**Background**

We are a start-up that sells growers 3D scans of their vines. We need a small self-driving wheeled robot that goes along a vine row and photographs every plant under flash. The first five go to growers before next pruning season, and we then expect to build five a year. Users have hand tools and no workshop.

**Goals**

- Twelve camera views of one side of the row, ten times a second, covering a trellis up to 1.8 m high from under a metre away.
- Motion blur under 0.5 mm at full speed.
- At least 1.3 m/s on grass, and turning within the headland.
- Four hours' work on a charge.
- Room for 20 kg of a customer's own equipment.
- Fuses reached without lifting anything off. A failed wheel drive changed from outside the body.

**Constraints**

- At most 1.2 m long, 1.1 m wide and 1.6 m high, to pass between rows and under nets.
- At most 130 kg without the customer's equipment.
- At least 150 mm of ground clearance.
- Climbs and parks on a 10 degree slope when loaded, and stays put if power fails.
- Can be stopped from either end and by radio. One person can push it when it is switched off.
- Works in rain (IP23) and in air up to 35 °C.
- Carries a survey antenna with a 5/8-11 thread, with open sky above it.
- Parts and labour under €30,000 a robot, and no more than €3,000 of dedicated tooling in all.

The maker is a general machine builder with turning, milling, routing, sheet work, welding, sawing, 3D printing and vacuum forming. Suppliers offer castings, mouldings, forgings, extrusions, coatings and assembled circuit boards.

# The design

**The turn sets the drives**

I start with the loaded weight: about 110 kg of robot and 20 kg of customer equipment, so 130 kg, or 319 N a wheel. On a 10 degree slope gravity pulls back with 130 × 9.81 × sin 10° = 221 N. Soft ground may add a tenth of the weight, 128 N. On 483 mm tyres that is 349 × 0.2415 / 4 = 21 N m a wheel.

Steering comes next. Wheels that swing 30 degrees would each sweep about 175 mm inward from their middle. A fixed wheel has 100 mm there. A steered pair would cut the 430 mm body to about 280 mm, narrower than the battery's 300 mm side. So the wheels stay fixed and the robot skids round.

Skidding asks for more torque than the slope. With a 540 mm wheelbase and a 630 mm track, the driving share of the grip is 270 / √(270² + 315²) = 0.65. At a grip of 0.8 each wheel needs 0.8 × 319 × 0.65 = 166 N, or 40 N m. At a grip of 1.1 it needs 55 N m.

One motor a side with chains would need 110 N m on sticky ground. That is all a 90 mm planetary gearbox is good for, and chains stretch and need tightening. I take four equal drives: a 250 W, 24 V brushless motor at 3,000 rpm and a 50:1 gearbox. At 92% efficiency each gives 0.8 × 50 × 0.92 = 36.8 N m continuously and 73.6 N m at peak. A loaded turn therefore runs on the overload, so it can serve only at the ends of rows, for as long as the motors bear it.

The wheels reach 60 rpm, or 1.52 m/s. A 60:1 gearbox would give more torque but only 1.26 m/s, under the brief's 1.3.

A spring-applied 1 N m brake sits on each motor's rear shaft and holds 50 N m at the wheel. Parking on the slope asks for 13 N m.

**A drive that comes out sideways**

The grower must change a drive from outside, so housing, bearings, axle, gearbox, motor and brake form one cartridge. It slides through a 96 mm hole in the side wall and is held by six M6 screws. Leads with a spare loop let it come out far enough to be unplugged.

The gearbox should carry torque only. Two 6205 bearings, 39 mm apart between centres, carry the wheel. A hard case on level ground, with the robot's own weight shared equally, has the 20 kg in the middle of the deck's rear end, 655 mm behind the front axle. That puts 110 × 9.81 / 4 + 20 × 9.81 × 655 / 540 / 2 = 389 N on each rear wheel, and a sideways scrub at a grip of 1.1 adds 428 N at the tyre's foot. The outer bearing then takes (428 × 241.5 + 389 × 92.5) / 39 = 3.6 kN, against a static rating of about 7.8 kN.

The housing is turned from 6061 and the axle from C45. With twenty of each a year, bar stock is cheaper than a casting pattern. Behind each housing I weld a 7.94 mm doubler to the wall, because 3 mm sheet would give an M6 screw only three threads.

**The body is as wide as two drives**

From the wall's outer face to the last screw head a cartridge reaches 210 mm inward. Two of them nose to nose, with 10 mm between, make the body 430 mm wide. The tyres run 15 mm clear of it.

The body is a folded tub of 3.04 mm 5052 sheet with welded end walls. A tube frame would need more pieces, and a seal round every panel. Two bulkheads wall off a battery bay between the front and rear motors, and bend over into shelves for the drivers.

I budget an average of 480 W, still to be measured. Four hours need 1.92 kWh. A 25.6 V, 80 Ah battery holds 2.05 kWh, and 1.95 kWh down to the 5% cut-off: 4.05 hours. It lies on the floor, where its 17 kg does most for stability.

Fuses and controller stand on an upright panel right behind a door in the rear wall. The battery and drivers lie under the lid, with the deck above them.

**Twelve views under 1.6 m**

Twelve pods in one column at 175 mm pitch would span 1.9 m. I use two columns 555 mm apart on the left side, each with four pods on an upright and two on an arm that slopes down and outward. The arm cameras look about 35 degrees up, so they see the trellis top from below and no camera has to stand at 1.8 m. The lenses lie between about 0.49 and 1.28 m.

The uprights and arms are 38.1 mm square 6063 tube, 2 mm thick, sawn and welded. They bolt to a second welded frame on the deck. A bump of three times gravity pushes the 8 kg camera frame sideways with 235 N, about 0.4 m above the deck. The posts' feet are only 40 mm wide, so a diagonal brace takes that moment to the opposite rail.

Each pod has an aluminium back that carries camera and flash board, a printed ASA body and an acrylic window. We need sixty bodies a year, and the tooling limit rules out a mould for them. A 0.2 ms flash at 1.52 m/s gives 0.3 mm of blur.

The deck is 40 mm slotted rail. A welded deck would be lighter, but the first users will want equipment moved, and slots allow that without drilling. The rear frame carries receiver, radio, beacon, stop station and the antenna's pole.

**Rain, heat and leads**

Computer, network switch and converters sit on a plate under a vacuum-formed ASA hood. It needs one single-sided form, the only dedicated tool in the machine. A 120 mm fan draws air through a filter high in the hood's rear wall, and the air leaves downward through 19 slots at the front. I estimate 70 m³/h. With 165 W of heat the rise is 165 / (1.2 × 1005 × 70 / 3600) = 7 K. The fan stands on the plate, so the hood lifts off with no lead on it.

Lid and door close on 3 mm foam squeezed to 2 mm. Pods and trigger box drain downward. In the body, leads that pass the battery lie in two ducts on the side walls, so the battery's way in stays free. The deck's five leads unplug at the lid.

**Putting it together**

The tub is welded and coated, then the cartridges go in. Wiring, battery, door and lid follow. The deck drops onto eight part-driven screws through open slots in its feet. Equipment plate, hood, camera frames, pods and antenna come last.

**Against the brief**

- Length 1.02 m, width 0.97 m over tyres and arm pods, height 1.37 m at the top pods, against 1.2, 1.1 and 1.6 m: met.
- Mass about 110 kg by estimate (chassis 15, wheels 22, drives 28, battery 17, deck 10, cameras 8, hood and electronics 10): within 130 kg, to be weighed.
- Ground clearance 170 mm on unsquashed tyres, against 150: met only if the loaded tyres squash by no more than 20 mm, which is to be measured.
- Speed 1.52 m/s at the motors' rated speed, against 1.3: met by calculation. Grass and tyre squash are to be tested.
- Slope: 21 N m needed against 36.8 to climb, and 13 against 50 to park: met by calculation. The brakes set when power fails.
- Headland turns: to be tested with 20 kg aboard, since they exceed the motors' continuous torque. The motors' overload time has to be worked out against a turn's length, and they must be larger if it falls short. Turning about its middle, the robot sweeps a circle 1.4 m across.
- Four hours: 4.05 on the budgeted power with a new battery. There is almost no reserve, so it is to be tested. Above 486 W, or as the battery ages, it needs more ampere-hours.
- Twelve views, ten a second: twelve cameras are drawn, but the rate isn't shown. Their frame rate, the flashes' recharging and the computer's writing speed have to be worked out. Coverage to 1.8 m depends on the lenses and is to be tested.
- Blur 0.3 mm from the flash alone, against 0.5: met in the dark, as long as the flash lasts no more than 0.2 ms. By day the shutter must be about as short as the flash, which is to be tested.
- 20 kg: at the deck's rear end it moves the turning point about 150 mm back, if both wheels of a side run at one speed. That raises the driving share to 0.8, and a turn on sticky ground to about 0.8 × 428 × 0.2415 = 83 N m at each rear wheel, over the 73.6 N m peak: that turn is missed. The load must sit further forward, or the drives must be stronger. The free deck behind the rear frame is only 85 mm deep, so most loads need their own bracket, and that mounting is to be tested. Growers have no workshop to make one, so for these loads the room is missed: the robot must come with a carrier that bolts to the rails' slots. Its depth and place have to be worked out, since a load further back makes turning harder still, and a tall one must not hide the rear stop button above it.
- Stops at front, rear and by radio: met on the robot. I order the radio with its maker's hand transmitter for the stop relay. Its range along a row is to be tested.
- Pushing: to be tested, since the wheels must turn four gearboxes backward. A button held at the rear frees the brakes, with the isolator on or off. It needs the battery's last reserve or 24 V at the charging socket, as there is no mechanical release. Fed through the isolator, it would leave the brakes locked on a robot that is switched off. So it has its own feed from the isolator's battery side, through a 3 A fuse on the front panel, and passes it to the brakes round the radio's stop relay, which is open while the radio has no power. The radio stop can't set the brakes while the button is held, but letting go of it does.
- Fuses: met for the charging fuse and the brakes' fuse on the front panel. The blade fuses' door has eight screws and no hinge, so it comes off: missed until it gets a hinge or the buyer allows it. Missed too for the battery's own fuse, which lies under the lid. If that were the only main fuse, every overload would mean lifting off deck and lid. So a 120 A breaker in the front wall, below the panel, trips first and is reset by hand; the robot draws at most 104 + 15 = 119 A at 25.6 V. At 24 V the same power takes 127 A, so the breaker's trip curve has to be checked. The battery keeps a 175 A fuse to guard the leads up to the breaker, and a dead short may blow it before the breaker trips. The power relay's coil is fed through the brakes' fuse, so it needs none under the lid.
- Drive cartridges changed from outside: met on the right. On the left it is to be tested, since the jacked-up robot's wheel must be lowered as it comes off, to pass under the sloping camera arm. Reaching the battery, its own fuse or a motor driver means lifting off the deck, about 28 kg and two people. That keeps the battery low but stays open: the buyer has to agree, or the battery's fuse needs a way in from outside.
- IP23 and 35 °C air: to be tested. In 35 °C air the 7 K gives 42 °C under the hood. The sun and a clogged filter add to that, so the devices' limits have to be checked.
- Antenna thread: met. The antenna stands on a pole at the rear, but the top pods reach slightly higher, so reception is to be tested.
- Cost: not costed. Quotes are needed before release, against €30,000 a robot and €3,000 of tooling, with lead times that show whether five can be ready before pruning. Laser-cut sheet, sawn tube, printed pods, bought drives and a single forming tool serve both limits.

The model below has no carrier yet. It bolts on and can be drawn later, but must be ready for the turning test with 20 kg, before the first robot goes to a grower.

design.py (build123d, millimetres) builds the pieces and their assembly, and ends with product, the parts list, where each made piece names the folder of its shop programs. Its other words: bodies: what moves as one, the first standing still; joins: how the copies of a body hold; joints: a tree, each at 0 in the pose drawn; couples: gears, screws, belts and cables; rolls: how it runs on the floor; cables: drawn only; order: each copy with the way it comes from, and how far; show: about six seconds of the product at work; along: threaded on before the wire is fixed; yearly: how many are made in a year; spec: the ratings, loads, sizes and flows of such a product; drives: what moves each axis; tools: tool points with their payload. Part 1 of 5:

FILE: design.py
"""Beetroot: a skid-steered vineyard scanning robot with twelve flash cameras. The hood end is the front (-y); left and right are as seen from there."""
import math

from build123d import *


# ---------------------------------------------------------------- stock
T = 3.04  # 5052 sheet
BEND_R = 4
HEAVY_T, HEAVY_BEND_R = 4.76, 6
TUBE, TUBE_WALL = 38.1, 2  # square tube of the camera frame
RAIL = 40  # slotted rail, 40 series, slot 8
SLOT, SLOT_LIP, SLOT_INSIDE, SLOT_SIDE, SLOT_DEPTH = 8.2, 4.5, 20.4, 8, 12.5
RAIL_CORE, RAIL_VOID, RAIL_VOID_AT, RAIL_TAP, RAIL_SINK = 6.8, 5.5, 15.2, 26, 14.5
CLEAR = {3: 3.4, 4: 4.5, 5: 5.5, 6: 6.6, 8: 9, 10: 11}  # clearance holes, ISO 273
CLINCH = {4: (5.4, 7.9, 2), 6: (8.7, 11, 4)}  # clinch nuts: hole, body, height
BLIND_NUT = {5: (6.4, 8, 11.2, 8.5), 6: (8.7, 11, 14.3, 11)}  # closed clinch nuts, for holes in the box's skin: hole, body, height, thread
STANDOFF_HOLE, WASHER_T, SPRING_WASHER_T, SCREW_SEAL_T, WELD_GAP = 4.2, 1.6, 1, 1, 0.4
EDGE_BREAK = 0.3  # chamfer on the open cut edges of pieces too long for the tumbler; it is cut but left undrawn
RIVET_HOLE, RIVET_NUT_HOLE, PILOT_HOLE, VENT_HOLE = 4.9, 9, 2.3, 4
SEAL_T, SEAL_GAP, SEAL_COLLAR = 1.5, 1, 6  # foam on a printed rim, squeezed by a third onto collars round the screws

# ---------------------------------------------------------------- wheels
TYRE_R, TYRE_W, LUG_H, LUGS = 241.5, 170, 7, 40  # the section is 170 wide on a 5 inch rim
WHEELBASE, TRACK = 540, 630  # the tyres run 15 clear of the box, and 11 at their full 7 inches
AXLE_Z = TYRE_R
RIM_R, RIM_W, RIM_LIP_R, RIM_WELL_R, RIM_DISC_T = 101.5, 126, 113, 89, 3  # 8 inch rim
WHEEL_PCD, WHEEL_PILOT = 100, 58  # four M10

# ---------------------------------------------------------------- chassis
BOX_W, BOX_L, BOX_H, BOX_Z = 430, 790, 260, 170
BOX_TOP, FLOOR_Z = BOX_Z + BOX_H, BOX_Z + T
BOX_FLANGE, RELIEF = 32, 3.5
GASKET_T, GASKET_GAP, GASKET_SPACER, GASKET_HOLE, COVER_HOLE = 3, 2, 12, 11.5, 7  # foam, squeezed by a third onto spacers
LID_Z = BOX_TOP + GASKET_GAP
LID, COVER_R, LID_SCREW_IN = (BOX_W - 2, BOX_L - 4), 6, 19.5
LID_SIDE_SCREWS = [(side * (BOX_W / 2 - LID_SCREW_IN), y) for side in (-1, 1) for y in (-315, -105, 105, 315)]
LID_SCREWS = LID_SIDE_SCREWS + [(0, end * (BOX_L / 2 - LID_SCREW_IN)) for end in (-1, 1)]
DECK_SOCKETS = {"power": (-152, 300), "link": (-116, 300), "network": (-80, 300), "radio": (116, 300), "rear stop": (152, 300)}  # the deck's leads unplug from the lid
GLAND_D, DECK_FLANGE_T, DECK_SPIGOT, DECK_TAIL, DECK_BOOT = 20, 3, (16, 10), 23, (22, 12)  # spigot: thread, length; boot: reach, height
DRAINS = [(x, y) for x in (-170, 170) for y in (-372, 372)]
DOUBLER_W, DOUBLER_BELOW, DOUBLER_T, DOUBLER_BORE = 170, 64, 7.94, 98
BULKHEAD_Y, SHELF_Z, SHELF_END, BULKHEAD_SNIP = 158, 328, 320, 10
BATTERY_L, BATTERY_W, BATTERY_H, BATTERY_EDGE_R = 330, 300, 130, 5  # it is lowered in through the box's open top
BATTERY_HANDLE, BATTERY_HANDLE_X, BATTERY_FUSE_AT = (14, 130, 42), 148, (-100, -110)
BATTERY_SOCKET_AT, BATTERY_PLUG, BATTERY_POLES, BATTERY_TROUGH = (100, 60), (47, 40, 20), 24, 12  # the plug lies in a trough
CRADLE_LIPS, CRADLE_PLAY = [(200, 40, 60), (120, 25, 80)], 1  # at the sides, at the ends: width, height, slope
BATTERY_TOP = FLOOR_Z + T + BATTERY_H
PAD_L, PAD_T, PAD_GAP, PAD_Y = 40, 10, 6.7, 110  # foam, squeezed by a third
DOORWAY, DOOR, DOOR_Z = (184, 192), (232, 240), 300  # in the rear wall, to both fuse blocks and the controller
DOOR_SCREWS = [(x, y) for x in (-104, 0, 104) for y in (-108, 0, 108) if x or y]
STRAP_W, STRAP_LEG_Y, STRAP_SLOPE, STRAP_END, STRAP_SCREW = 80, 152, 45, 200, (25, 187)
DRIVER_AT, DRIVER_SIZE, DRIVER_FIX = (143, 240), (70, 110, 32), 122
FUSE_PANEL_W, FUSE_PANEL_TOP = 176, 404
FUSES_X, FUSES_Z, FUSES_SIZE, FUSES_FIX = 40, 343, (84, 64, 36), 96
CONTACTOR_Y, CONTACTOR_D, CONTACTOR_H, CONTACTOR_FIX = 280, 54, 52, 68
RELAY_AT, RELAY_SIZE, RELAY_FIX, RELAY_STUDS = (-40, 250), (40, 36, 40), 52, 22
CONTROLLER_Z, CONTROLLER_SIZE, STANDOFF_L = 246, (160, 80), 10
CONTROLLER_HOLES = [(x, y) for x in (-75, 0, 75) for y in (-35, 35)]
CONTROLLER_PLUGS = {  # as seen through the door
    "power": (62, 33), "relay": (50, 33), "button": (36, 33), "link": (70, 14), "meter": (70, -4), "rear left brake": (62, -33), "front left brake": (50, -33),
    "precharge": (-62, 33), "bus": (-46, 33), "contactor": (-27, 33), "release": (-70, 11), "brake feed": (-70, -1), "front stop": (-70, -12),
    "rear right brake": (-62, -33), "front right brake": (-51, -33), "radio": (-37, -33), "rear stop": (-20, -33)}
FUSES_STUDS, FUSES_STUD_H, CONTACTOR_STUDS = [(-36, 23), (-36, -23)], 48, 26  # plus and minus
MOTOR_PORT, SHELF_GROMMET = (84, 197), 25
DUCT_SIZE, DUCT_WALL, DUCT_Z, DUCT_SLOT = (2 * BULKHEAD_Y, 80, 25), 1.8, 372, (8, 20)  # on both side walls, beside the battery's way in; slots: width, pitch
BOARD_T = 1.6
BOX_FAN, FILTER_T, FINGER_GUARD_T = (80, 25, 71.5, 76), 8, 2  # side, depth, screw pitch, bore
FAN_S, FAN_T, FAN_FIX, FAN_BORE = BOX_FAN
VENT_X, VENT_Z = 162, 335

# front panel: places are (x, z)
PANEL_W, PANEL_H, PANEL_T, PANEL_Z, PANEL_SCREW_IN = 226, 174, 1.9, 334, 8
WINDOW_W, WINDOW_H, WINDOW_Z = 132, 86, 330
METER_AT, CHARGE_AT, BEZEL, BEZEL_CUT, BEZEL_FIX = (-24, 347), (-24, 312), (54, 24), (36, 18), 46
POWER_AT, POWER_D = (37, 348), 19
STOP_AT, STOP_D = (37, 308), 16
ISOLATOR_AT, ISOLATOR_D = (33, 397), 22
NETWORK_AT, NETWORK_D = (77, 400), 20
FUSE_AT, FUSE_D = (48, 272), 16
BRAKE_FUSE_AT = (84, 268)  # feeds the release button, even with the isolator off
BREAKER_AT, BREAKER, BREAKER_CUT, BREAKER_FIX, BREAKER_DEPTH, BREAKER_STUDS = (0, 212), (76, 48), (58, 40), (67, 39), 50, 26  # below the panel plate
NETWORK_TETHER, FUSE_TETHER = 5, 35  # where each cap's strap points, in degrees
PANEL_SCREWS = [(sx * (PANEL_W / 2 - PANEL_SCREW_IN), PANEL_Z + sz * (PANEL_H / 2 - PANEL_SCREW_IN)) for sx in (-1, 1) for sz in (-1, 1)]
BEZEL_SCREWS = [(x + side * BEZEL_FIX / 2, z) for x, z in (METER_AT, CHARGE_AT) for side in (-1, 1)]
BEZEL_SCREWS += [(BREAKER_AT[0] + sx * BREAKER_FIX[0] / 2, BREAKER_AT[1] + sz * BREAKER_FIX[1] / 2) for sx in (-1, 1) for sz in (-1, 1)]

# ---------------------------------------------------------------- drive cartridge: z runs outward from the side wall's outer face
WALL_HOLE, SPIGOT_D, SPIGOT_L = 96, 95.6, 10
FLANGE_D, FLANGE_T, FLANGE_PCD = 130, 12, 116
BARREL_D, BARREL_END, SHOULDER_BORE = 66, 66, 45
BEARING_BORE, BEARING_D, BEARING_W, BEARING_RING = 25, 52, 15, 33.6  # 6205
SPACER_D, SPACER_L, SHIM_T = 32, 24, 3
STACK_END = 2 * BEARING_W + SPACER_L
CIRCLIP_GROOVE, CIRCLIP_SLOT, CIRCLIP_T = 55, 2.15, 2  # DIN 472
SEAL_BORE, SEAL_W = 40, 7  # DIN 3760
ORING_BORE, ORING_CORD, ORING_GROOVE_W, ORING_GROOVE_H = 100, 2.5, 3.175, 1.9
HUB_START, HUB_FLANGE_AT, HUB_FACE, HUB_END, HUB_D = STACK_END + SHIM_T, 69, 81, 88, 124
STUB_D, STUB_END, COLLAR_L = 20, -40, 5
SEAT_OVER, SEAT_UNDER, SLIP = 0.008, 0.02, 0.03  # k6 and N7 bearing seats; sliding fits
AXLE_SHOULDER, AXLE_END, AXLE_THREAD, THREAD_RELIEF = 86, 117, 16, (13, 4)
AXLE_WASHER_T = 6
HUB_KEY, HUB_KEY_AT, HUB_KEYWAY = (8, 7, 20), 72, (4, 3.3)  # DIN 6885: depth in shaft, in hub
STUB_KEY, STUB_KEY_AT, STUB_KEYWAY = (6, 6, 25), -23.5, (3.5, 2.8)
GEARBOX_D, GEARBOX_L, GEARBOX_PILOT, GEARBOX_RECESS, GEARBOX_PCD, RATIO = 90, 85, 68, 3, 80, 50
MOTOR_FACE = -SPIGOT_L - GEARBOX_L
MOTOR_D, MOTOR_L, MOTOR_FLANGE_T, MOTOR_PILOT, MOTOR_PCD, MOTOR_SHAFT = 64, 80, 8, 50, 78, 11
MOTOR_SOCKET, MOTOR_LEAD_R = (28, 17, 22), 39  # it faces inward, and passes the wall's hole with its plug in
BRAKE_D, BRAKE_L, BRAKE_PCD, BRAKE_BORE, BRAKE_FLANGE_T = 56, 29, 48, 8, 3
LEAD_IN, PILOT_PLAY = 0.5, 0.1  # the gearbox centres itself on the axle before its screws are tightened

# ---------------------------------------------------------------- deck
RAIL_X, RAIL_L, DECK_Z = 200, 810, 498
RAIL_Z = DECK_Z - RAIL / 2
CROSS_L = 2 * RAIL_X - RAIL
CROSS_Y = (-385, -100, 185, 385)
TOW_NUT = (35, 19.5, 7)  # length, width, height
FOOT_W, FOOT_RISER, FOOT_Z, FOOT_BASE_H, FOOT_REACH, FOOT_RAIL_SCREW = 87, 35, 396, 30, 50, 27
FOOT_SCREW_X, FOOT_SCREW_Z = (145, 195), 409
FOOT_MOUTH, FOOT_LEAD, FOOT_PLAY = 12, 7, (CLEAR[6] - 6) / 2  # each slot drops over its screw and seats on it
REAR_Y, REAR_TOP = 300, 785
REAR_BAR_Z = (680, REAR_TOP - RAIL / 2)
GUSSET, GUSSET_T, GUSSET_SCREW = 60, 6, 35
PLATE_W, PLATE_Y, PLATE_R = 354, (-400, 205), 4
PLATE_TOP = DECK_Z + T
PLATE_SCREWS = [(110, CROSS_Y[0]), (-140, CROSS_Y[1]), (85, CROSS_Y[1])]
GUARD_Y, GUARD_W, GUARD_X, GUARD_RISE, GUARD_FIX = -330, 46, (182, 225, 272, 342), 30, 22
GUARD_T, GUARD_BEND_R = 6.35, 10

# hood
HOOD_X, HOOD_Y, HOOD_TOP, HOOD_WALL, HOOD_SHEET = -26, -98, 708, 2.8, 5
HOOD_FOOT, HOOD_ROOF, HOOD_CORNER_R, HOOD_EDGE_R = (268, 512), (208, 430), 34, 27
LEDGE_X, LEDGE_Y, LEDGE_H = (-169, 132), (-365, 169), 9
HOOD_FLANGE_X, HOOD_FLANGE_Y, HOOD_FLANGE_R, HOOD_BLEND_R = (-177, 172), (-396, 198), 25, 2.5
TUNNEL_X, TUNNEL_H, TUNNEL_R, COMB_Y, COMB_T = (-128, 42), 28, 6, 186, 6  # cable way and the foam that closes it
KNOBS, KNOB_D, KNOB_H = [(150, -343), (75, CROSS_Y[2])], 40, 50
HOOD_SCREWS, HOOD_HOLE, SCREW_HEAD_HOLE = [(-110, CROSS_Y[0]), (-155, CROSS_Y[2])], 8, 14  # flat thumb screws; wide holes let the plastic grow in the sun

# The hood's air comes in through a filter high in its rear wall, passes the computer and leaves downward at the front
HOOD_FAN, INTAKE_Z = (120, 38, 105, 116), 618
HOOD_FAN_S, HOOD_FAN_T, HOOD_FAN_FIX, INTAKE_D = HOOD_FAN
HOOD_LEAN = math.atan((HOOD_FOOT[1] - HOOD_ROOF[1]) / 2 / (HOOD_TOP - PLATE_TOP - HOOD_WALL))
INTAKE_S, INTAKE_FRAME_T, INTAKE_MAT_T, LOUVRE_T, LOUVRE_PITCH, COLLAR_D = 124, 7, 8, 10, 10.5, 136
STAND_HEAD, STAND_LEGS, STAND_KNEE, STAND_ARCH = 66, (88, 112), -88, -72  # from the fan's axis: half widths, then heights
STAND_TOE_Y, STAND_SCREW_Y, GRILLE_SLOT, GRILLE_PITCH, GRILLE_SLOTS = 108, 120, 11, 16, 7
STAND_SCREWS = [(HOOD_X + side * sum(STAND_LEGS) / 2, STAND_SCREW_Y) for side in (-1, 1)]

# under the hood
COMPUTER_AT, COMPUTER_SIZE, COMPUTER_FIX, COMPUTER_TAP = (-30, -170), (200, 170, 120), (170, 140), 12
MOUNT_D, MOUNT_H, MOUNT_STUD = 15, 15, 10  # rubber buffer 15 x 15 with two M4 studs
CONVERTER_X, CONVERTER_Y, CONVERTER_SIZE, CONVERTER_FIX = (-115, -55, 5), -5, (50, 64, 30), 50
SWITCH_AT, SWITCH_SIZE, SWITCH_FIX = (-55, 72), (160, 60, 44), 130
SWITCH_PORTS = [(x, z) for z in (8, 20) for x in range(-54, 55, 18)]
TUNNEL_LEADS = {"receiver": (12, 11), "flash power": (25, 19), "flash timing": (25, 7)}  # x, height
PLATE_PORTS, PLATE_GROMMET, VENT_SLOT, VENT_PITCH = [(72, -45), (72, -5)], 20, 7, 12  # power, data
VENTS_AT, VENT_L, VENTS = (HOOD_X, -298), 70, 19

# ---------------------------------------------------------------- camera frame
COLUMN_Y = (-376, 179)
POST_X, UPRIGHT_X = -RAIL_X, -RAIL_X - TUBE
POST_FOOT, POST_FOOT_T, POST_FOOT_SCREWS = (40, 130), 6.35, (55, 95)
POST_TOP, LOWER_RAIL_Z = 868, 779
UPRIGHT_Z, FRAME_RAIL_Z = (550, 1325), (584, 1184)
FRAME_RAIL_L = COLUMN_Y[1] - COLUMN_Y[0] - TUBE
ARM_Z, ARM_L, ARM_SLOPE = 606, 360, 40
TIE_PLATE_Z, TIE_PLATE_H, TIE_STRAP_Z, TIE_STRAP_H, TIE_ROWS = 837, 62, 688, 20, 34
BRACE, BRACE_WALL, BRACE_Z, BRACE_END, BRACE_ACCESS = 19.05, 1.5, (780, 522), 14, 11
BRACE_Y = COLUMN_Y[1] + TUBE / 2
BRACE_SPAN = math.hypot(2 * RAIL_X, BRACE_Z[0] - BRACE_Z[1])
ANGLE, ANGLE_L, ANGLE_SCREWS = 50.8, 38, (20, 40)
CLIP_Z, CLIP_ON_ARM, LEAD_LIFT = (975, 1150), 60, 4.2  # cable clips on the tubes' outer faces

# pods: z is the optical axis, y is up
POD_W, POD_H, POD_D, POD_R, POD_WALL, POD_WINDOW_T = 64, 112, 28, 6, 3, 3
POD_FIX, POD_BOSS_R, POD_PAD, POD_BAFFLE_Y = (53, 101), 5, (11, 30), -16
POD_PITCH, POD_LOWEST, ARM_POD_LOWEST, TOE_IN = 175, 755, 290, 25
UPRIGHT_TILTS, ARM_TILTS = (8, 0, -3, -12), (-10, -10)
PIVOT_Y, LOCK_R, TILT_RANGE, INSERT_HOLE, INSERT_DEPTH = -34, 16, (-20, 10), 5, 9
BRACKET_H, BRACKET_BACK, BRACKET_BEND, ARM_BRACKET_BEND, EAR_PIVOT, EAR_L, BRACKET_RIVETS = 46, 15, 27, 44, 35, 55, 24
CAMERA_S, CAMERA_D, CAMERA_FIX, LENS_D, LENS_L = 36, 20, 13, 17, 29
POD_SOCKET_Y, POD_SOCKET_D, POD_SOCKET_OUT, POD_SOCKET_IN = -7, 10, 10, 15  # M8 panel socket for the flash lead
POD_RIM, POD_BACK_SCREW_Y, POD_WEEP = POD_D - SEAL_GAP, PIVOT_Y + LOCK_R / 2, (2, 15, 3)  # weep hole: diameter, x, height
FLASH_Y, FLASH_SIZE, FLASH_SCREWS = 23, (56, 43), [(x, y) for x in (-23.5, 23.5) for y in (-17, 12)]
FLASH_PLUG, FLASH_Z = (0, -15), 8  # the standoffs hold the board 5 clear of the pod's back
UPRIGHT_STATIONS = [POD_LOWEST + k * POD_PITCH for k in range(len(UPRIGHT_TILTS))]
ARM_STATIONS = [ARM_POD_LOWEST - k * POD_PITCH for k in range(len(ARM_TILTS))]

# trigger box on the lower rail
TRIGGER_Y, TRIGGER_BOX, TRIGGER_WALL, TRIGGER_LID_FIX, TRIGGER_RIVETS = -172, (58, 146, 46), 3, (47, 135), 60
TRIGGER_SIZE, TRIGGER_FIX, TRIGGER_BOARD_Z = (48, 116), (39, 107), 11
TRIGGER_PORT_Z, TRIGGER_PORTS, TRIGGER_BOSS_R, TRIGGER_DRAIN = 28, (12, GLAND_D), 5, (3, 45)  # glands: front, rear; drains: diameter, pitch
TRIGGER_PLUGS = {"front column": (0, -36), "rear column": (-15, 30), "power": (0, 30), "pulse": (15, 30)}
TRIGGER_Z = LOWER_RAIL_Z + TUBE / 2

# ---------------------------------------------------------------- on the rear frame
CASE_X, CASE_Z, CASE_SIZE, CASE_CORNER, CASE_WALL, CASE_R = 62, 660, (216, 296, 42), (72, 68), 3, 10
CASE_MOUNTS = [(x, z - CASE_Z) for x in (-72, 28) for z in REAR_BAR_Z]
CASE_SCREWS = [(-100, -140), (100, -140), (-100, 140), (32, 140), (100, 76), (-100, 0)]
CASE_UNITS, CASE_UNIT_SIZE, CASE_UNIT_FIX = [(-50, -65), (50, -65)], (64, 90, 26), 70  # receiver, radio
CASE_PORT, CASE_PORT_Z = 20, 20  # underneath, out of the rain
LIGHT_AT, LIGHT_SIZE = (-6, 62), (94, 12, 5)
CASE_VENT_AT, CASE_VENT_D = (31, 108), 8
AERIAL_AT, AERIAL_SIZE = (-78, 80), (20, 100, 1.5)  # the radio's dipole, upright inside the plastic cover
POLE_X, POLE_D, POLE_WALL, POLE_TOP = 176, 44.45, 2, 1290
SOCKET_D, SOCKET_H, SOCKET_FLOOR, SOCKET_SEAT, SOCKET_BOLT_Z, SOCKET_SET_Z, SOCKET_SCREWS = 60, 60, 6, 12, 38, 51, (-10, 10)
PLUG_L, PLUG_CAP, PLUG_SCREW_Z, STUD_D, STUD_PITCH, STUD_L = 24, 6, -12, 15.875, 25.4 / 11, 20  # 5/8-11 UNC antenna stud
ANTENNA_D, ANTENNA_NECK, ANTENNA_RIM_Z, ANTENNA_H = 148, 56, 32, 60
BEACON_X, BEACON_FOOT, BEACON_BOSS, BEACON_FIX, BEACON_STALK, BEACON_LAMP = -148, (76, 40, 6), (36, 40), 56, (14, 40), (30, 70)
IMU_X, IMU_SIZE, IMU_FIX = -68, (52, 38, 26), 66
STATION_X, STATION_SIZE, STATION_FIX, STATION_GLAND = 80, (106, 68, 53), (92, 40), (0, -54, 14)
STATION_STOP, STATION_RELEASE = (-20, 0), (20, 0)  # rear stop button, and the button that frees the brakes while it is held

X, Y, Z = Vector(1, 0, 0), Vector(0, 1, 0), Vector(0, 0, 1)
STANDING = (Align.CENTER, Align.CENTER, Align.MIN)


# ================================================================ features that many pieces use
def aim(at, way, across=None):
    """A place whose z points along way."""
    return Plane(at, x_dir=across, z_dir=way).location


def ring(pcd, count, first=0, z=0):
    """Points on a pitch circle."""
    return [(pcd / 2 * math.cos(math.radians(first + 360 * k / count)), pcd / 2 * math.sin(math.radians(first + 360 * k / count)), z) for k in range(count)]


def corners(size, x=0, y=0):
    """The four corners of a rectangle about (x, y)."""
    return [(x + sx * size[0] / 2, y + sy * size[1] / 2) for sx in (-1, 1) for sy in (-1, 1)]


def pair(pitch, x=0, y=0, along="x"):
    """Two points, pitch apart about (x, y)."""
    return [(x + s * pitch / 2, y) if along == "x" else (x, y + s * pitch / 2) for s in (-1, 1)]


def boss(d, height, way, places):
    """Round bosses that rise from the places along way."""
    with Locations(*[aim(p, way) for p in places]):
        Cylinder(d / 2, height, align=STANDING)


def drill(d, depth, way, places):
    """Holes that start at the places and run along way."""
    with Locations(*[aim(p, way) for p in places]):
        Cylinder(d / 2, depth, align=STANDING, mode=Mode.SUBTRACT)


def block(size, at=(0, 0, 0), mode=Mode.ADD):
    """A block that stands on the point."""
    with Locations(at):
        Box(*size, align=STANDING, mode=mode)


def turned(*profile):
    """Revolves a profile of (radius, z) about z."""
    with BuildSketch(Plane.XZ) as section:
        Polygon(*profile, align=None)
    revolve(section.sketch, axis=Axis.Z)


def slab(width, length, radius, height, z=0, mode=Mode.ADD):
    """A plate or pocket with round corners."""
    with BuildSketch(Plane.XY.offset(z)) as outline:
        RectangleRounded(width, length, radius)
    extrude(outline.sketch, amount=height, mode=mode)


def prism(sides, across_flats, height, z=0, mode=Mode.ADD):
    """A hexagon or the like."""
    with BuildSketch(Plane.XY.offset(z)) as outline:
        RegularPolygon(across_flats / 2, sides, major_radius=False)
    extrude(outline.sketch, amount=height, mode=mode)


def walls(size, radius, wall, screws, boss_r):
    """The section of a printed wall, with a boss round each screw."""
    with BuildSketch() as section:
        RectangleRounded(*size, radius)
        RectangleRounded(size[0] - 2 * wall, size[1] - 2 * wall, radius - wall, mode=Mode.SUBTRACT)
        with Locations(*screws):
            Circle(boss_r)
    return section.sketch


def rim_gasket(section, screws):
    """The foam on such a wall"""
    with BuildPart() as foam:
        extrude(section, amount=SEAL_T)
        drill(SEAL_COLLAR, SEAL_T, Z, screws)
    return foam.part


def bent(middle, t=T, r=BEND_R):
    """The section of a sheet that is bent along this middle line."""
    points = [Vector(p) for p in middle]
    ways = [(b - a).normalized() for a, b in zip(points, points[1:])]
    lefts = [Z.cross(w) for w in ways]
    mitres = [lefts[0], *[(a + b) / (1 + a.dot(b)) for a, b in zip(lefts, lefts[1:])], lefts[-1]]
    left, right = ([p + m * (side * t / 2) for p, m in zip(points, mitres)] for side in (1, -1))
    with BuildSketch() as section:
        Polygon(*[(p.X, p.Y) for p in right + left[::-1]], align=None)
        for k in range(1, len(points) - 1):
            inner, outer = (left[k], right[k]) if ways[k - 1].cross(ways[k]).Z > 0 else (right[k], left[k])
            fillet(section.vertices().sort_by_distance(inner)[0], r)
            fillet(section.vertices().sort_by_distance(outer)[0], r + t)
    return section.sketch


# ================================================================ chassis
def make_tub():
    """Floor, side walls and top flanges in one fold; the origin is the middle of the underside."""
    side, top, lip = (BOX_W - T) / 2, BOX_H - T / 2, BOX_W / 2 - BOX_FLANGE
    axles = [(y, AXLE_Z - BOX_Z) for y in (-WHEELBASE / 2, WHEELBASE / 2)]
    with BuildPart() as tub:
        with BuildSketch(Plane.XZ):
            add(bent([(-lip, top), (-side, top), (-side, T / 2), (side, T / 2), (side, top), (lip, top)]))
        extrude(amount=BOX_L / 2 - T, both=True)
        drill(WALL_HOLE, BOX_W, X, [(-BOX_W / 2, y, z) for y, z in axles])
        drill(CLEAR[6], BOX_W, X, [(-BOX_W / 2, y + u, z + v) for y, z in axles for u, v, _ in ring(FLANGE_PCD, 6)])
        drill(BLIND_NUT[5][0], T, -Z, [(x, y, BOX_H) for x, y in LID_SIDE_SCREWS])
        drill(VENT_HOLE, T, Z, DRAINS)
    return tub.part


def on_wall(places):
    """Points (x, z) on an end wall's outer face."""
    return [(x, 0, z - BOX_Z) for x, z in places]


def end_wall():
    """What both end walls share; the outer face lies on y = 0 and the flange points to +y."""
    opening, bend = BOX_W - 2 * BOX_FLANGE, BEND_R + T
    with BuildPart() as wall:
        with BuildSketch(Plane.XZ):
            with Locations((0, BOX_H / 2)):
                RectangleRounded(BOX_W, BOX_H, bend)
            with Locations((0, BOX_H)):
                Rectangle(opening, 2 * (bend + T), mode=Mode.SUBTRACT)  # its ends are the bend's reliefs, which are welded shut and dressed flat
        extrude(amount=-T)
        with BuildSketch(Plane.YZ):
            add(bent([(T / 2, BOX_H - bend - T), (T / 2, BOX_H - T / 2), (BOX_FLANGE, BOX_H - T / 2)]))
        extrude(amount=opening / 2 - RELIEF, both=True)
        drill(BLIND_NUT[5][0], T, -Z, [(0, LID_SCREW_IN, BOX_H)])
        drill(BLIND_NUT[6][0], T, Y, on_wall([(side * x, FOOT_SCREW_Z) for side in (-1, 1) for x in FOOT_SCREW_X]))
    return wall.part


def make_front_wall():
    with BuildPart() as wall:
        add(end_wall())
        for at, d in ((POWER_AT, POWER_D), (STOP_AT, STOP_D), (ISOLATOR_AT, ISOLATOR_D), (NETWORK_AT, NETWORK_D), (FUSE_AT, FUSE_D), (BRAKE_FUSE_AT, FUSE_D)):
            drill(d + 0.3, T, Y, on_wall([at]))
        with BuildSketch(Plane.XZ):
            with Locations(*[(x, z - BOX_Z) for x, z in (METER_AT, CHARGE_AT)]):
                RectangleRounded(*BEZEL_CUT, 1.5)
            with Locations((BREAKER_AT[0], BREAKER_AT[1] - BOX_Z)):
                RectangleRounded(*BREAKER_CUT, 1.5)
        extrude(amount=-T, mode=Mode.SUBTRACT)
        drill(3, T, Y, on_wall(PANEL_SCREWS + BEZEL_SCREWS))  # M3
    return wall.part


def make_rear_wall():
    with BuildPart() as wall:
        add(end_wall())
        with BuildSketch(Plane.XZ):
            with Locations((0, DOOR_Z - BOX_Z)):
                RectangleRounded(*DOORWAY, COVER_R)
        extrude(amount=-T, mode=Mode.SUBTRACT)
        drill(BLIND_NUT[5][0], T, Y, on_wall([(x, DOOR_Z + z) for x, z in DOOR_SCREWS]))
        for x in (-VENT_X, VENT_X):  # air inlet and outlet
            drill(FAN_BORE, T, Y, on_wall([(x, VENT_Z)]))
            drill(CLEAR[4], T, Y, on_wall(corners((FAN_FIX, FAN_FIX), x, VENT_Z)))
    return wall.part


def make_doubler():
    """Holds a cartridge's threads, and leads the wheel's moment into floor and shelf"""
    high = SHELF_Z - T - AXLE_Z + DOUBLER_BELOW
    with BuildPart() as doubler:
        with BuildSketch():
            with Locations((0, high / 2 - DOUBLER_BELOW)):
                RectangleRounded(DOUBLER_W, high, 8)
        extrude(amount=DOUBLER_T)
        drill(DOUBLER_BORE, DOUBLER_T, Z, [(0, 0)])
        drill(6, DOUBLER_T, Z, ring(FLANGE_PCD, 6))  # M6
    return doubler.part


DRIVER_SCREWS = [p for side in (-1, 1) for p in pair(DRIVER_FIX, side * DRIVER_AT[0], DRIVER_AT[1], "y")]
RELAY_SCREWS = pair(RELAY_FIX, *RELAY_AT, "y")


def bulkhead():
    """A wall of the battery bay, bent over into a shelf above two motors; it stands on z = 0 and the shelf points to +y."""
    width, high = BOX_W - 2 * (T + WELD_GAP), SHELF_Z - FLOOR_Z
    with BuildPart() as wall:
        with BuildSketch(Plane.YZ):
            add(bent([(BULKHEAD_Y + T / 2, 0), (BULKHEAD_Y + T / 2, high - T / 2), (SHELF_END, high - T / 2)]))
        extrude(amount=width / 2, both=True)
        chamfer(wall.edges().filter_by(Axis.Y).group_by(Axis.Z)[0], BULKHEAD_SNIP)  # clears the tub's bends
        drill(CLINCH[6][0], T, -Z, [(x, y, high) for x, y in pair(2 * STRAP_SCREW[0], 0, STRAP_SCREW[1])])
        drill(CLINCH[4][0], T, -Z, [(x, y, high) for x, y in DRIVER_SCREWS])
        drill(SHELF_GROMMET, T, -Z, [(x, y, high) for x, y in pair(2 * MOTOR_PORT[0], 0, MOTOR_PORT[1])])
    return wall.part


def make_front_bulkhead():
    with BuildPart() as wall:
        add(bulkhead())
        drill(CLINCH[4][0], T, -Z, [(x, y, SHELF_Z - FLOOR_Z) for x, y in pair(CONTACTOR_FIX, 0, CONTACTOR_Y)])
    return wall.part


def make_rear_bulkhead():
    with BuildPart() as wall:
        add(bulkhead())
        drill(CLINCH[4][0], T, -Z, [(x, y, SHELF_Z - FLOOR_Z) for x, y in RELAY_SCREWS])
    return wall.part


def make_fuse_panel():
    """Stands on the floor against the rear shelf's edge, and faces the door; y = 0 is its foot"""
    high = FUSE_PANEL_TOP - FLOOR_Z
    with BuildPart() as panel:
        with BuildSketch() as outline:
            Rectangle(FUSE_PANEL_W, high, align=(Align.CENTER, Align.MIN))
            fillet(outline.vertices().group_by(Axis.Y)[-1], 6)
        extrude(amount=T)
        drill(CLINCH[4][0], T, Z, corners((2 * FUSES_X, FUSES_FIX), 0, FUSES_Z - FLOOR_Z))
        drill(STANDOFF_HOLE, T, Z, [(x, y + CONTROLLER_Z - FLOOR_Z) for x, y in CONTROLLER_HOLES])
    return panel.part


STRAP_RISE = BATTERY_TOP + PAD_GAP - SHELF_Z


def make_battery_strap():
    """Dips to the battery between the two shelves, and its pads press the battery down into the cradle"""
    top, flat = STRAP_RISE + T / 2, STRAP_LEG_Y - abs(STRAP_RISE) / math.tan(math.radians(STRAP_SLOPE))
    with BuildPart() as strap:
        with BuildSketch(Plane.YZ):
            add(bent([(-STRAP_END, T / 2), (-STRAP_LEG_Y, T / 2), (-flat, top), (flat, top), (STRAP_LEG_Y, T / 2), (STRAP_END, T / 2)]))
        extrude(amount=STRAP_W / 2, both=True)
        drill(CLEAR[6], T, Z, corners([2 * v for v in STRAP_SCREW]))
    return strap.part


def make_battery_pad():
    with BuildPart() as pad:
        slab(STRAP_W, PAD_L, 3, PAD_T)
    return pad.part


def make_battery_cradle():
    """A cross whose four sloping lips lead the battery to its place and keep it there"""
    with BuildPart() as cradle:
        for plane, length, (width, high, slope) in zip((Plane.XZ, Plane.YZ), (BATTERY_L, BATTERY_W), CRADLE_LIPS):
            foot = length / 2 + CRADLE_PLAY - BATTERY_EDGE_R + (BATTERY_EDGE_R + T / 2) * math.tan(math.radians(slope / 2))
            tip = foot + (high - T / 2) / math.tan(math.radians(slope))
            with BuildSketch(plane):
                add(bent([(-tip, high), (-foot, T / 2), (foot, T / 2), (tip, high)]))
            extrude(amount=width / 2, both=True)
    return cradle.part


def cover(size, screws):
    with BuildPart() as plate:
        slab(*size, COVER_R, T)
        drill(COVER_HOLE, T, Z, screws)
    return plate.part


def gasket(size, opening, screws):
    """The foam grips each screw's spacer and seals all round it"""
    with BuildPart() as foam:
        slab(*size, COVER_R, GASKET_T)
        slab(*opening, COVER_R, GASKET_T, mode=Mode.SUBTRACT)
        drill(GASKET_HOLE, GASKET_T, Z, screws)
    return foam.part


def make_rear_door():
    return cover(DOOR, DOOR_SCREWS)


def make_door_gasket():
    return gasket(DOOR, DOORWAY, DOOR_SCREWS)


def make_lid_gasket():
    return gasket([v - 2 * (BEND_R + T) for v in (BOX_W, BOX_L)], [v - 2 * BOX_FLANGE for v in (BOX_W, BOX_L)], LID_SCREWS)


def make_lid():
    with BuildPart() as lid:
        add(cover(LID, LID_SCREWS))
        drill(GLAND_D + 0.3, T, Z, DECK_SOCKETS.values())
    return lid.part


def make_panel_plate():
    """The grey plate round the controls."""
    with BuildPart() as plate:
        slab(PANEL_W, PANEL_H, 3, PANEL_T)
        with BuildSketch():
            with Locations((0, WINDOW_Z - PANEL_Z)):
                RectangleRounded(WINDOW_W, WINDOW_H, 3)
        extrude(amount=PANEL_T, mode=Mode.SUBTRACT)
        for (x, z), d in ((ISOLATOR_AT, ISOLATOR_D), (NETWORK_AT, NETWORK_D), (FUSE_AT, FUSE_D), (BRAKE_FUSE_AT, FUSE_D)):
            drill(d + 0.3, PANEL_T, Z, [(x, z - PANEL_Z)])
        drill(CLEAR[3], PANEL_T, Z, [(x, z - PANEL_Z) for x, z in PANEL_SCREWS])
    return plate.part


# ================================================================ drive cartridge
HOUSING_SEAT_R = (BEARING_D - SEAT_UNDER) / 2
HOUSING_OUTSIDE = [(SPIGOT_D / 2 - 1, -SPIGOT_L), (SPIGOT_D / 2, 1 - SPIGOT_L), (SPIGOT_D / 2, 0), (FLANGE_D / 2 - LEAD_IN, 0), (FLANGE_D / 2, LEAD_IN), (FLANGE_D / 2, FLANGE_T - 1),
                   (FLANGE_D / 2 - 1, FLANGE_T), (BARREL_D / 2 + 1, FLANGE_T), (BARREL_D / 2, FLANGE_T + 1), (BARREL_D / 2, BARREL_END - 1), (BARREL_D / 2 - 1, BARREL_END)]
HOUSING_BORE = [(HOUSING_SEAT_R + LEAD_IN, BARREL_END), (HOUSING_SEAT_R, BARREL_END - 1.5), (HOUSING_SEAT_R, 0), (SHOULDER_BORE / 2, 0), (SHOULDER_BORE / 2, GEARBOX_RECESS - SPIGOT_L)]
RECESS_R = (GEARBOX_PILOT + PILOT_PLAY) / 2
HOUSING_RECESS = [(RECESS_R, GEARBOX_RECESS - SPIGOT_L), (RECESS_R, LEAD_IN - SPIGOT_L), (RECESS_R + LEAD_IN, -SPIGOT_L)]


def make_bearing_housing():
    with BuildPart() as housing:
        turned(*HOUSING_OUTSIDE, *HOUSING_BORE, *HOUSING_RECESS)
        drill(CIRCLIP_GROOVE, CIRCLIP_SLOT, Z, [(0, 0, STACK_END)])
        with BuildSketch():  # O-ring groove
            Circle((ORING_BORE + ORING_CORD + ORING_GROOVE_W) / 2)
            Circle((ORING_BORE + ORING_CORD - ORING_GROOVE_W) / 2, mode=Mode.SUBTRACT)
        extrude(amount=ORING_GROOVE_H, mode=Mode.SUBTRACT)
        drill(CLEAR[6], FLANGE_T, Z, ring(FLANGE_PCD, 6))
        drill(CLEAR[6], FLANGE_T + SPIGOT_L, Z, ring(GEARBOX_PCD, 4, 45, -SPIGOT_L))
    return housing.part


STUB_R, SEAT_R, HUB_SEAT_R = (STUB_D - SLIP) / 2, (BEARING_BORE + SEAT_OVER) / 2, (BEARING_BORE - SLIP) / 2
AXLE_INNER = [(STUB_R - 1, STUB_END), (STUB_R, STUB_END + 1), (STUB_R, -COLLAR_L), (SPACER_D / 2 - LEAD_IN, -COLLAR_L), (SPACER_D / 2, LEAD_IN - COLLAR_L)]
AXLE_OUTER = [(SPACER_D / 2, 0), (SEAT_R, 0), (SEAT_R, STACK_END), (HUB_SEAT_R, STACK_END + 1), (HUB_SEAT_R, AXLE_SHOULDER - 1), (HUB_SEAT_R - 1, AXLE_SHOULDER)]
AXLE_NOSE = [(THREAD_RELIEF[0] / 2, AXLE_SHOULDER), (THREAD_RELIEF[0] / 2, AXLE_SHOULDER + THREAD_RELIEF[1]), (AXLE_THREAD / 2, AXLE_SHOULDER + THREAD_RELIEF[1]), (AXLE_THREAD / 2, AXLE_END - 1.5), (AXLE_THREAD / 2 - 1.5, AXLE_END)]
AXLE_KEYWAYS = [(STUB_KEY, STUB_KEY_AT, STUB_D / 2 - STUB_KEYWAY[0]), (HUB_KEY, HUB_KEY_AT, BEARING_BORE / 2 - HUB_KEYWAY[0])]


def make_axle():
    with BuildPart() as axle:
        turned((0, STUB_END), *AXLE_INNER, *AXLE_OUTER, *AXLE_NOSE, (0, AXLE_END))
        for (width, high, length), at, floor in AXLE_KEYWAYS:
            with BuildSketch(Plane((floor, 0, at), x_dir=Z, z_dir=X)):
                SlotOverall(length, width)
            extrude(amount=high, mode=Mode.SUBTRACT)
    return axle.part


SLEEVE_BORE, SLEEVE_EDGE = BEARING_BORE + 0.2, 0.3


def sleeve(length):
    with BuildPart() as tube:
        Cylinder(SPACER_D / 2, length, align=STANDING)
        drill(SLEEVE_BORE, length, Z, [(0, 0)])
        chamfer(tube.edges().filter_by(GeomType.CIRCLE), SLEEVE_EDGE)
    return tube.part


def make_bearing_spacer():
    return sleeve(SPACER_L)


def make_hub_shim():
    return sleeve(SHIM_T)


HUB_NOSE = [(SEAL_BORE / 2 - LEAD_IN, HUB_START), (SEAL_BORE / 2, HUB_START + 1.5), (SEAL_BORE / 2, HUB_FLANGE_AT - 1), (SEAL_BORE / 2 + 1, HUB_FLANGE_AT), (HUB_D / 2 - 1, HUB_FLANGE_AT), (HUB_D / 2, HUB_FLANGE_AT + 1)]
HUB_FRONT = [(HUB_D / 2, HUB_FACE - 1), (HUB_D / 2 - 1, HUB_FACE), (WHEEL_PILOT / 2 - 0.1, HUB_FACE), (WHEEL_PILOT / 2 - 0.1, HUB_END - 1), (WHEEL_PILOT / 2 - 1.1, HUB_END)]
HUB_BORE = [(BEARING_BORE / 2 + LEAD_IN, HUB_END), (BEARING_BORE / 2, HUB_END - LEAD_IN), (BEARING_BORE / 2, HUB_START + LEAD_IN), (BEARING_BORE / 2 + LEAD_IN, HUB_START)]


def make_hub():
    with BuildPart() as hub:
        turned(*HUB_NOSE, *HUB_FRONT, *HUB_BORE)
        block((BEARING_BORE / 2 + HUB_KEYWAY[1], HUB_KEY[0], HUB_END - HUB_START), ((BEARING_BORE / 2 + HUB_KEYWAY[1]) / 2, 0, HUB_START), Mode.SUBTRACT)
        drill(10, HUB_FACE - HUB_FLANGE_AT, Z, ring(WHEEL_PCD, 4, 45, HUB_FLANGE_AT))  # M10, wheel bolts
    return hub.part


# ================================================================ deck
def rail_outline():
    """The slotted section, as a polygon."""
    half, slope = RAIL / 2, SLOT_DEPTH - SLOT_SIDE
    slot = [(half, SLOT / 2), (half - SLOT_LIP, SLOT / 2), (half - SLOT_LIP, SLOT_INSIDE / 2), (half - SLOT_SIDE, SLOT_INSIDE / 2), (half - SLOT_DEPTH, SLOT_INSIDE / 2 - slope)]
    side = [(half, 1.5 - half), *[(u, -v) for u, v in slot], *slot[::-1], (half, half - 1.5)]
    return [(u * c - v * s, u * s + v * c) for c, s in ((1, 0), (0, 1), (-1, 0), (0, -1)) for u, v in side]


def rail(length, tapped=(), sunk=()):
    """Slotted rail along z from 0; tapped names the ends whose core is M8; sunk lists (way, z) of the screws whose heads pass the slot's lips and bear on the core."""
    with BuildPart() as bar:
        with BuildSketch():
            Polygon(*rail_outline(), align=None)
            Circle(RAIL_CORE / 2, mode=Mode.SUBTRACT)
            with GridLocations(2 * RAIL_VOID_AT, 2 * RAIL_VOID_AT, 2, 2):
                Rectangle(RAIL_VOID, RAIL_VOID, mode=Mode.SUBTRACT)
        extrude(amount=length)
        for z in tapped:
            drill(8, RAIL_TAP, -Z if z else Z, [(0, 0, z)])
        for way, z in sunk:
            drill(CLEAR[8], RAIL, way, [Z * z - way * (RAIL / 2)])
            drill(RAIL_SINK, SLOT_DEPTH, way, [Z * z - way * (RAIL / 2)])
    return bar.part


REAR_POST_L, TOP_RAIL_L = REAR_TOP - RAIL - DECK_Z, 2 * RAIL_X + RAIL
SIDE_RAIL_HOLES = {side: [*[(-side * X, RAIL_L / 2 + y) for y in CROSS_Y], (-Y, RAIL_L / 2 + REAR_Y)] for side in (-1, 1)}
REAR_POST_HOLES = [(-X, REAR_BAR_Z[0] - DECK_Z)]
TOP_RAIL_HOLES = [(-Y, RAIL / 2), (-Y, TOP_RAIL_L - RAIL / 2)]


def make_left_side_rail():
    return rail(RAIL_L, sunk=SIDE_RAIL_HOLES[-1])


def make_right_side_rail():
    return rail(RAIL_L, sunk=SIDE_RAIL_HOLES[1])


def make_cross_rail():
    return rail(CROSS_L, (0, CROSS_L))


def make_rear_post():
    return rail(REAR_POST_L, (0, REAR_POST_L), REAR_POST_HOLES)


def make_top_rail():
    """Lies on both posts, so that the antenna pole can't twist it."""
    return rail(TOP_RAIL_L, sunk=TOP_RAIL_HOLES)


def deck_foot(hand):
    """Stands on an end wall's corner and carries a side rail; the origin is at its lower outer corner, on the wall."""
    top = DECK_Z - RAIL - FOOT_Z
    with BuildPart() as foot:
        with BuildSketch(Plane.YZ):
            add(bent([(-HEAVY_T / 2, FOOT_BASE_H), (-HEAVY_T / 2, top - HEAVY_T / 2), (FOOT_REACH, top - HEAVY_T / 2)], HEAVY_T, HEAVY_BEND_R))
        extrude(amount=-hand * FOOT_RISER)
        with BuildSketch(Plane.XZ) as base:
            with Locations((-hand * FOOT_W / 2, FOOT_BASE_H / 2)):
                Rectangle(FOOT_W, FOOT_BASE_H)
            fillet([v for v in base.vertices() if v.Y < 1 or abs(v.X) > 1], 3)
        extrude(amount=HEAVY_T)
        with BuildSketch(Plane.XZ):
            with Locations(*[(hand * (x - BOX_W / 2), 0) for x in FOOT_SCREW_X]):
                SlotCenterToCenter(2 * (FOOT_SCREW_Z - FOOT_Z - FOOT_PLAY), CLEAR[6], rotation=90)
                Polygon((-FOOT_MOUTH / 2, 0), (FOOT_MOUTH / 2, 0), (CLEAR[6] / 2, FOOT_LEAD), (-CLEAR[6] / 2, FOOT_LEAD), align=None)
        extrude(amount=HEAVY_T, mode=Mode.SUBTRACT)
        drill(CLEAR[6], HEAVY_T, -Z, [(hand * (RAIL_X - BOX_W / 2), FOOT_RAIL_SCREW, top)])
    return foot.part


def make_right_deck_foot():
    return deck_foot(1)


def make_left_deck_foot():
    return deck_foot(-1)


COMPUTER_MOUNTS = [(x, min(y, CROSS_Y[1] - 35)) for x, y in corners(COMPUTER_FIX, *COMPUTER_AT)]
UNIT_SCREWS = [p for x in CONVERTER_X for p in pair(CONVERTER_FIX, x, CONVERTER_Y, "y")] + pair(SWITCH_FIX, *SWITCH_AT)


def make_equipment_plate():
    """Carries what the hood covers"""
    with BuildPart() as plate:
        with BuildSketch():
            with Locations((0, sum(PLATE_Y) / 2)):
                RectangleRounded(PLATE_W, PLATE_Y[1] - PLATE_Y[0], PLATE_R)
            with Locations(VENTS_AT):
                with GridLocations(VENT_PITCH, 0, VENTS, 1):
                    SlotOverall(VENT_L, VENT_SLOT, rotation=90, mode=Mode.SUBTRACT)
        extrude(amount=T)
        drill(CLEAR[6], T, Z, PLATE_SCREWS + HOOD_SCREWS + KNOBS[1:])
        drill(CLINCH[6][0], T, Z, KNOBS[:1] + STAND_SCREWS)
        drill(CLEAR[4], T, Z, COMPUTER_MOUNTS + UNIT_SCREWS)
        drill(PLATE_GROMMET, T, Z, PLATE_PORTS)
    return plate.part


def mound(foot, roof, height, corner_r, edge_r, at, skin):
    """A drafted, rounded hump on z = 0, with a skin of this thickness laid over it."""
    leans = [(f - r) / 2 / height for f, r in zip(foot, roof)]
    with BuildPart() as hump:
        for z in (-corner_r, height + skin):
            with BuildSketch(Plane.XY.offset(z)):
                with Locations(at):
                    Rectangle(*[f - 2 * lean * z + 2 * skin * math.hypot(1, lean) for f, lean in zip(foot, leans)])
        loft(ruled=True)
        fillet([e for e in hump.edges() if e.bounding_box().size.Z > 1], corner_r + skin)
        fillet(hump.faces().sort_by(Axis.Z)[-1].edges(), edge_r + skin)
        split(bisect_by=Plane.XY)
    return hump.part

def hood_form(skin):
    """The forming tool's humps (skin 0), or the hood's outside over them."""
    inside = lambda size: [v - 2 * HOOD_WALL for v in size]
    span = lambda xs, ys: ([xs[1] - xs[0], ys[1] - ys[0]], (sum(xs) / 2, sum(ys) / 2))
    ledge, ledge_at = span(LEDGE_X, LEDGE_Y)
    tunnel, tunnel_at = span(TUNNEL_X, (HOOD_Y + HOOD_ROOF[1] / 2 - 20, HOOD_FLANGE_Y[1] + 30))
    with BuildPart() as form:
        add(mound(inside(HOOD_FOOT), inside(HOOD_ROOF), HOOD_TOP - PLATE_TOP - HOOD_WALL, HOOD_CORNER_R - HOOD_WALL, HOOD_EDGE_R - HOOD_WALL, (HOOD_X, HOOD_Y), skin))
        add(mound(inside(ledge), [v - LEDGE_H / 2 for v in inside(ledge)], LEDGE_H, HOOD_CORNER_R, 3, ledge_at, skin))
        ledge_top = form.faces().filter_by(Plane.XY).sort_by(Axis.Z)[1]
        fillet(ledge_top.inner_wires()[0].edges(), HOOD_BLEND_R + HOOD_WALL - skin)
        add(mound(inside(tunnel), [v - TUNNEL_H / 2 for v in inside(tunnel)], TUNNEL_H, 10, TUNNEL_R, tunnel_at, skin))
    return form.part


HOOD_HOLES = {SCREW_HEAD_HOLE: PLATE_SCREWS[:1], HOOD_HOLE: HOOD_SCREWS + KNOBS}
INTAKE_WAY, INTAKE_RISE = Vector(0, math.cos(HOOD_LEAN), math.sin(HOOD_LEAN)), INTAKE_Z - PLATE_TOP
INTAKE = Plane((HOOD_X, HOOD_Y + HOOD_FOOT[1] / 2 - HOOD_WALL - INTAKE_RISE * math.tan(HOOD_LEAN), INTAKE_RISE), x_dir=-X, z_dir=INTAKE_WAY)  # the rear wall's inner face
INTAKE_SCREWS = corners((HOOD_FAN_FIX, HOOD_FAN_FIX))


def make_hood():
    """Vacuum formed; it lies on z = 0."""
    trim = (HOOD_FLANGE_X[1] - HOOD_FLANGE_X[0], HOOD_FLANGE_Y[1] - HOOD_FLANGE_Y[0])
    middle = (sum(HOOD_FLANGE_X) / 2, sum(HOOD_FLANGE_Y) / 2)
    with BuildPart() as hood:
        add(hood_form(HOOD_WALL))
        block((*trim, HOOD_WALL), middle)
        add(hood_form(0), mode=Mode.SUBTRACT)
        with BuildSketch():
            with Locations(middle):
                RectangleRounded(*trim, HOOD_FLANGE_R)
        extrude(amount=HOOD_TOP, mode=Mode.INTERSECT)
        for d, holes in HOOD_HOLES.items():
            drill(d, HOOD_WALL, Z, holes)
        with BuildSketch(INTAKE):
            Circle(INTAKE_D / 2)
            with Locations(*INTAKE_SCREWS):
                Circle(CLEAR[4] / 2)
        extrude(amount=2 * HOOD_WALL, both=True, mode=Mode.SUBTRACT)
    return hood.part


STAND_FACE = INTAKE.offset(-PAD_GAP)


def make_fan_stand():
    """Straddles the camera leads and holds the fan behind the hood's filter, so that the hood lifts off with no lead on it; it stands on z = 0"""
    (inner, outer), middle = STAND_LEGS, STAND_FACE.offset(-HEAVY_T / 2).origin
    heel = (middle.Y + (middle.Z - HEAVY_T / 2) * math.tan(HOOD_LEAN), HEAVY_T / 2)
    knee = middle + STAND_FACE.y_dir * STAND_KNEE
    half = [(inner, STAND_ARCH), (inner, STAND_KNEE), (outer, STAND_KNEE), (STAND_HEAD, COLLAR_D / 2)]
    with BuildPart() as stand:
        with BuildSketch(STAND_FACE) as plate:
            Polygon(*half, *[(-x, y) for x, y in half[::-1]], align=None)
            fillet([v for v in plate.vertices() if v.Y > STAND_KNEE + 1], 8)
            with Locations(*INTAKE_SCREWS):
                Circle(2, mode=Mode.SUBTRACT)  # M4
            for k in range(GRILLE_SLOTS):  # too narrow for a finger
                x = (k - (GRILLE_SLOTS - 1) / 2) * GRILLE_PITCH
                with Locations((x, 0)):
                    SlotCenterToCenter(2 * math.sqrt((INTAKE_D - GRILLE_SLOT) ** 2 / 4 - x ** 2), GRILLE_SLOT, rotation=90, mode=Mode.SUBTRACT)
        extrude(amount=-HEAVY_T)
        for x, y in STAND_SCREWS:
            with BuildSketch(Plane.YZ.offset(x)):
                add(bent([(STAND_TOE_Y, HEAVY_T / 2), heel, (knee.Y, knee.Z)], HEAVY_T, HEAVY_BEND_R))
            extrude(amount=(outer - inner) / 2, both=True)
        drill(CLEAR[6], HEAVY_T, Z, STAND_SCREWS)
    return stand.part


def make_fan_collar():
    """Soft foam on the stand; the hood's sloping wall closes on it as the hood comes down"""
    with BuildPart() as foam:
        Cylinder(COLLAR_D / 2, PAD_T, align=STANDING)
        drill(INTAKE_D, PAD_T, Z, [(0, 0)])
    return foam.part


def make_cable_comb():
    """Fills the hood's tunnel and grips the leads, which go in through knife slits that are left undrawn"""
    middle, half = sum(TUNNEL_X) / 2, (TUNNEL_X[1] - TUNNEL_X[0]) / 2 - HOOD_WALL
    with BuildPart() as comb:
        with BuildSketch() as outline:
            Polygon((middle - half, 0), (middle + half, 0), (middle + half - TUNNEL_H / 4, TUNNEL_H), (middle - half + TUNNEL_H / 4, TUNNEL_H), align=None)
            fillet(outline.vertices().group_by(Axis.Y)[-1], TUNNEL_R)
        extrude(amount=COMB_T)
        drill(5.2, COMB_T, Z, [(SWITCH_AT[0] + x, z) for x, z in SWITCH_PORTS if x < SWITCH_PORTS[-1][0]])
        drill(4.4, COMB_T, Z, TUNNEL_LEADS.values())
    return comb.part


def make_wheel_guard():
    """The black strip over the front right tyre; the origin lies on the rail's slot."""
    x0, x1, x2, x3 = (x - RAIL_X for x in GUARD_X)
    with BuildPart() as guard:
        with BuildSketch(Plane.XZ):
            add(bent([(x, z + GUARD_T / 2) for x, z in ((x0, 0), (x1, 0), (x2, GUARD_RISE), (x3, GUARD_RISE))], GUARD_T, GUARD_BEND_R))
        extrude(amount=GUARD_W / 2, both=True)
        fillet(guard.edges().filter_by(Axis.Z), 6)
        drill(CLEAR[6], GUARD_T, Z, pair(GUARD_FIX, along="y"))
    return guard.part


# ================================================================ camera frame
def square_tube(length, size=TUBE, wall=TUBE_WALL):
    """Along z from 0."""
    with BuildPart() as tube:
        with BuildSketch():
            Rectangle(size, size)
            Rectangle(size - 2 * wall, size - 2 * wall, mode=Mode.SUBTRACT)
        extrude(amount=length)
    return tube.part


POST_Z = DECK_Z + POST_FOOT_T
TIE_Z = (TIE_STRAP_Z, TIE_PLATE_Z - TIE_ROWS / 2, TIE_PLATE_Z + TIE_ROWS / 2)


def make_front_post():
    with BuildPart() as post:
        add(square_tube(POST_TOP - POST_Z))
        drill(RIVET_NUT_HOLE, TUBE_WALL, Y, [(0, -TUBE / 2, z - POST_Z) for z in TIE_Z])
    return post.part


def make_rear_frame_post():
    with BuildPart() as post:
        add(make_front_post())
        drill(RIVET_NUT_HOLE, TUBE_WALL, -Y, [(0, TUBE / 2, BRACE_Z[0] - POST_Z)])  # for the brace
    return post.part


def make_post_foot():
    with BuildPart() as foot:
        with BuildSketch():
            with Locations((0, POST_FOOT[1] / 2 - POST_FOOT[0] / 2)):
                RectangleRounded(*POST_FOOT, 1)
        extrude(amount=POST_FOOT_T)
        drill(CLEAR[6], POST_FOOT_T, Z, [(0, y) for y in POST_FOOT_SCREWS])
        drill(CLEAR[6], POST_FOOT_T, Z, [(0, 0)])  # drains the post into the rail's slot
    return foot.part


def make_frame_rail():
    with BuildPart() as bar:
        add(square_tube(FRAME_RAIL_L))
        drill(VENT_HOLE, TUBE_WALL, Y, [(0, -TUBE / 2, FRAME_RAIL_L / 2)])  # vents the weld and drains
    return bar.part


def make_lower_rail():
    with BuildPart() as bar:
        add(make_frame_rail())
        drill(RIVET_HOLE, TUBE_WALL, -Y, [(0, TUBE / 2, COLUMN_Y[1] - TUBE / 2 - y) for _, y in pair(TRIGGER_RIVETS, 0, TRIGGER_Y, "y")])
    return bar.part


def upright(hand):
    """The tie plates' face is -y, and the brackets' is hand * y."""
    with BuildPart() as bar:
        add(square_tube(UPRIGHT_Z[1] - UPRIGHT_Z[0]))
        drill(RIVET_NUT_HOLE, TUBE_WALL, Y, [(0, -TUBE / 2, z - UPRIGHT_Z[0]) for z in TIE_Z])
        drill(RIVET_HOLE, TUBE_WALL, -hand * Y, [(0, hand * TUBE / 2, z - UPRIGHT_Z[0] + s * BRACKET_RIVETS / 2) for z in UPRIGHT_STATIONS for s in (-1, 1)])
    return bar.part


def make_front_upright():
    return upright(1)


def make_rear_upright():
    return upright(-1)


def arm(hand):
    """Runs along z from the middle of its mitre; x is its upper side, and the brackets' face is hand * y."""
    with BuildPart() as bar:
        add(Pos(0, 0, -TUBE) * square_tube(ARM_L + TUBE))
        split(bisect_by=Plane((0, 0, 0), z_dir=(math.sin(math.radians(ARM_SLOPE)), 0, math.cos(math.radians(ARM_SLOPE)))))
        drill(RIVET_HOLE, TUBE_WALL, -hand * Y, [(0, hand * TUBE / 2, z + s * BRACKET_RIVETS / 2) for z in ARM_STATIONS for s in (-1, 1)])
    return bar.part


def make_front_arm():
    return arm(1)


def make_rear_arm():
    return arm(-1)
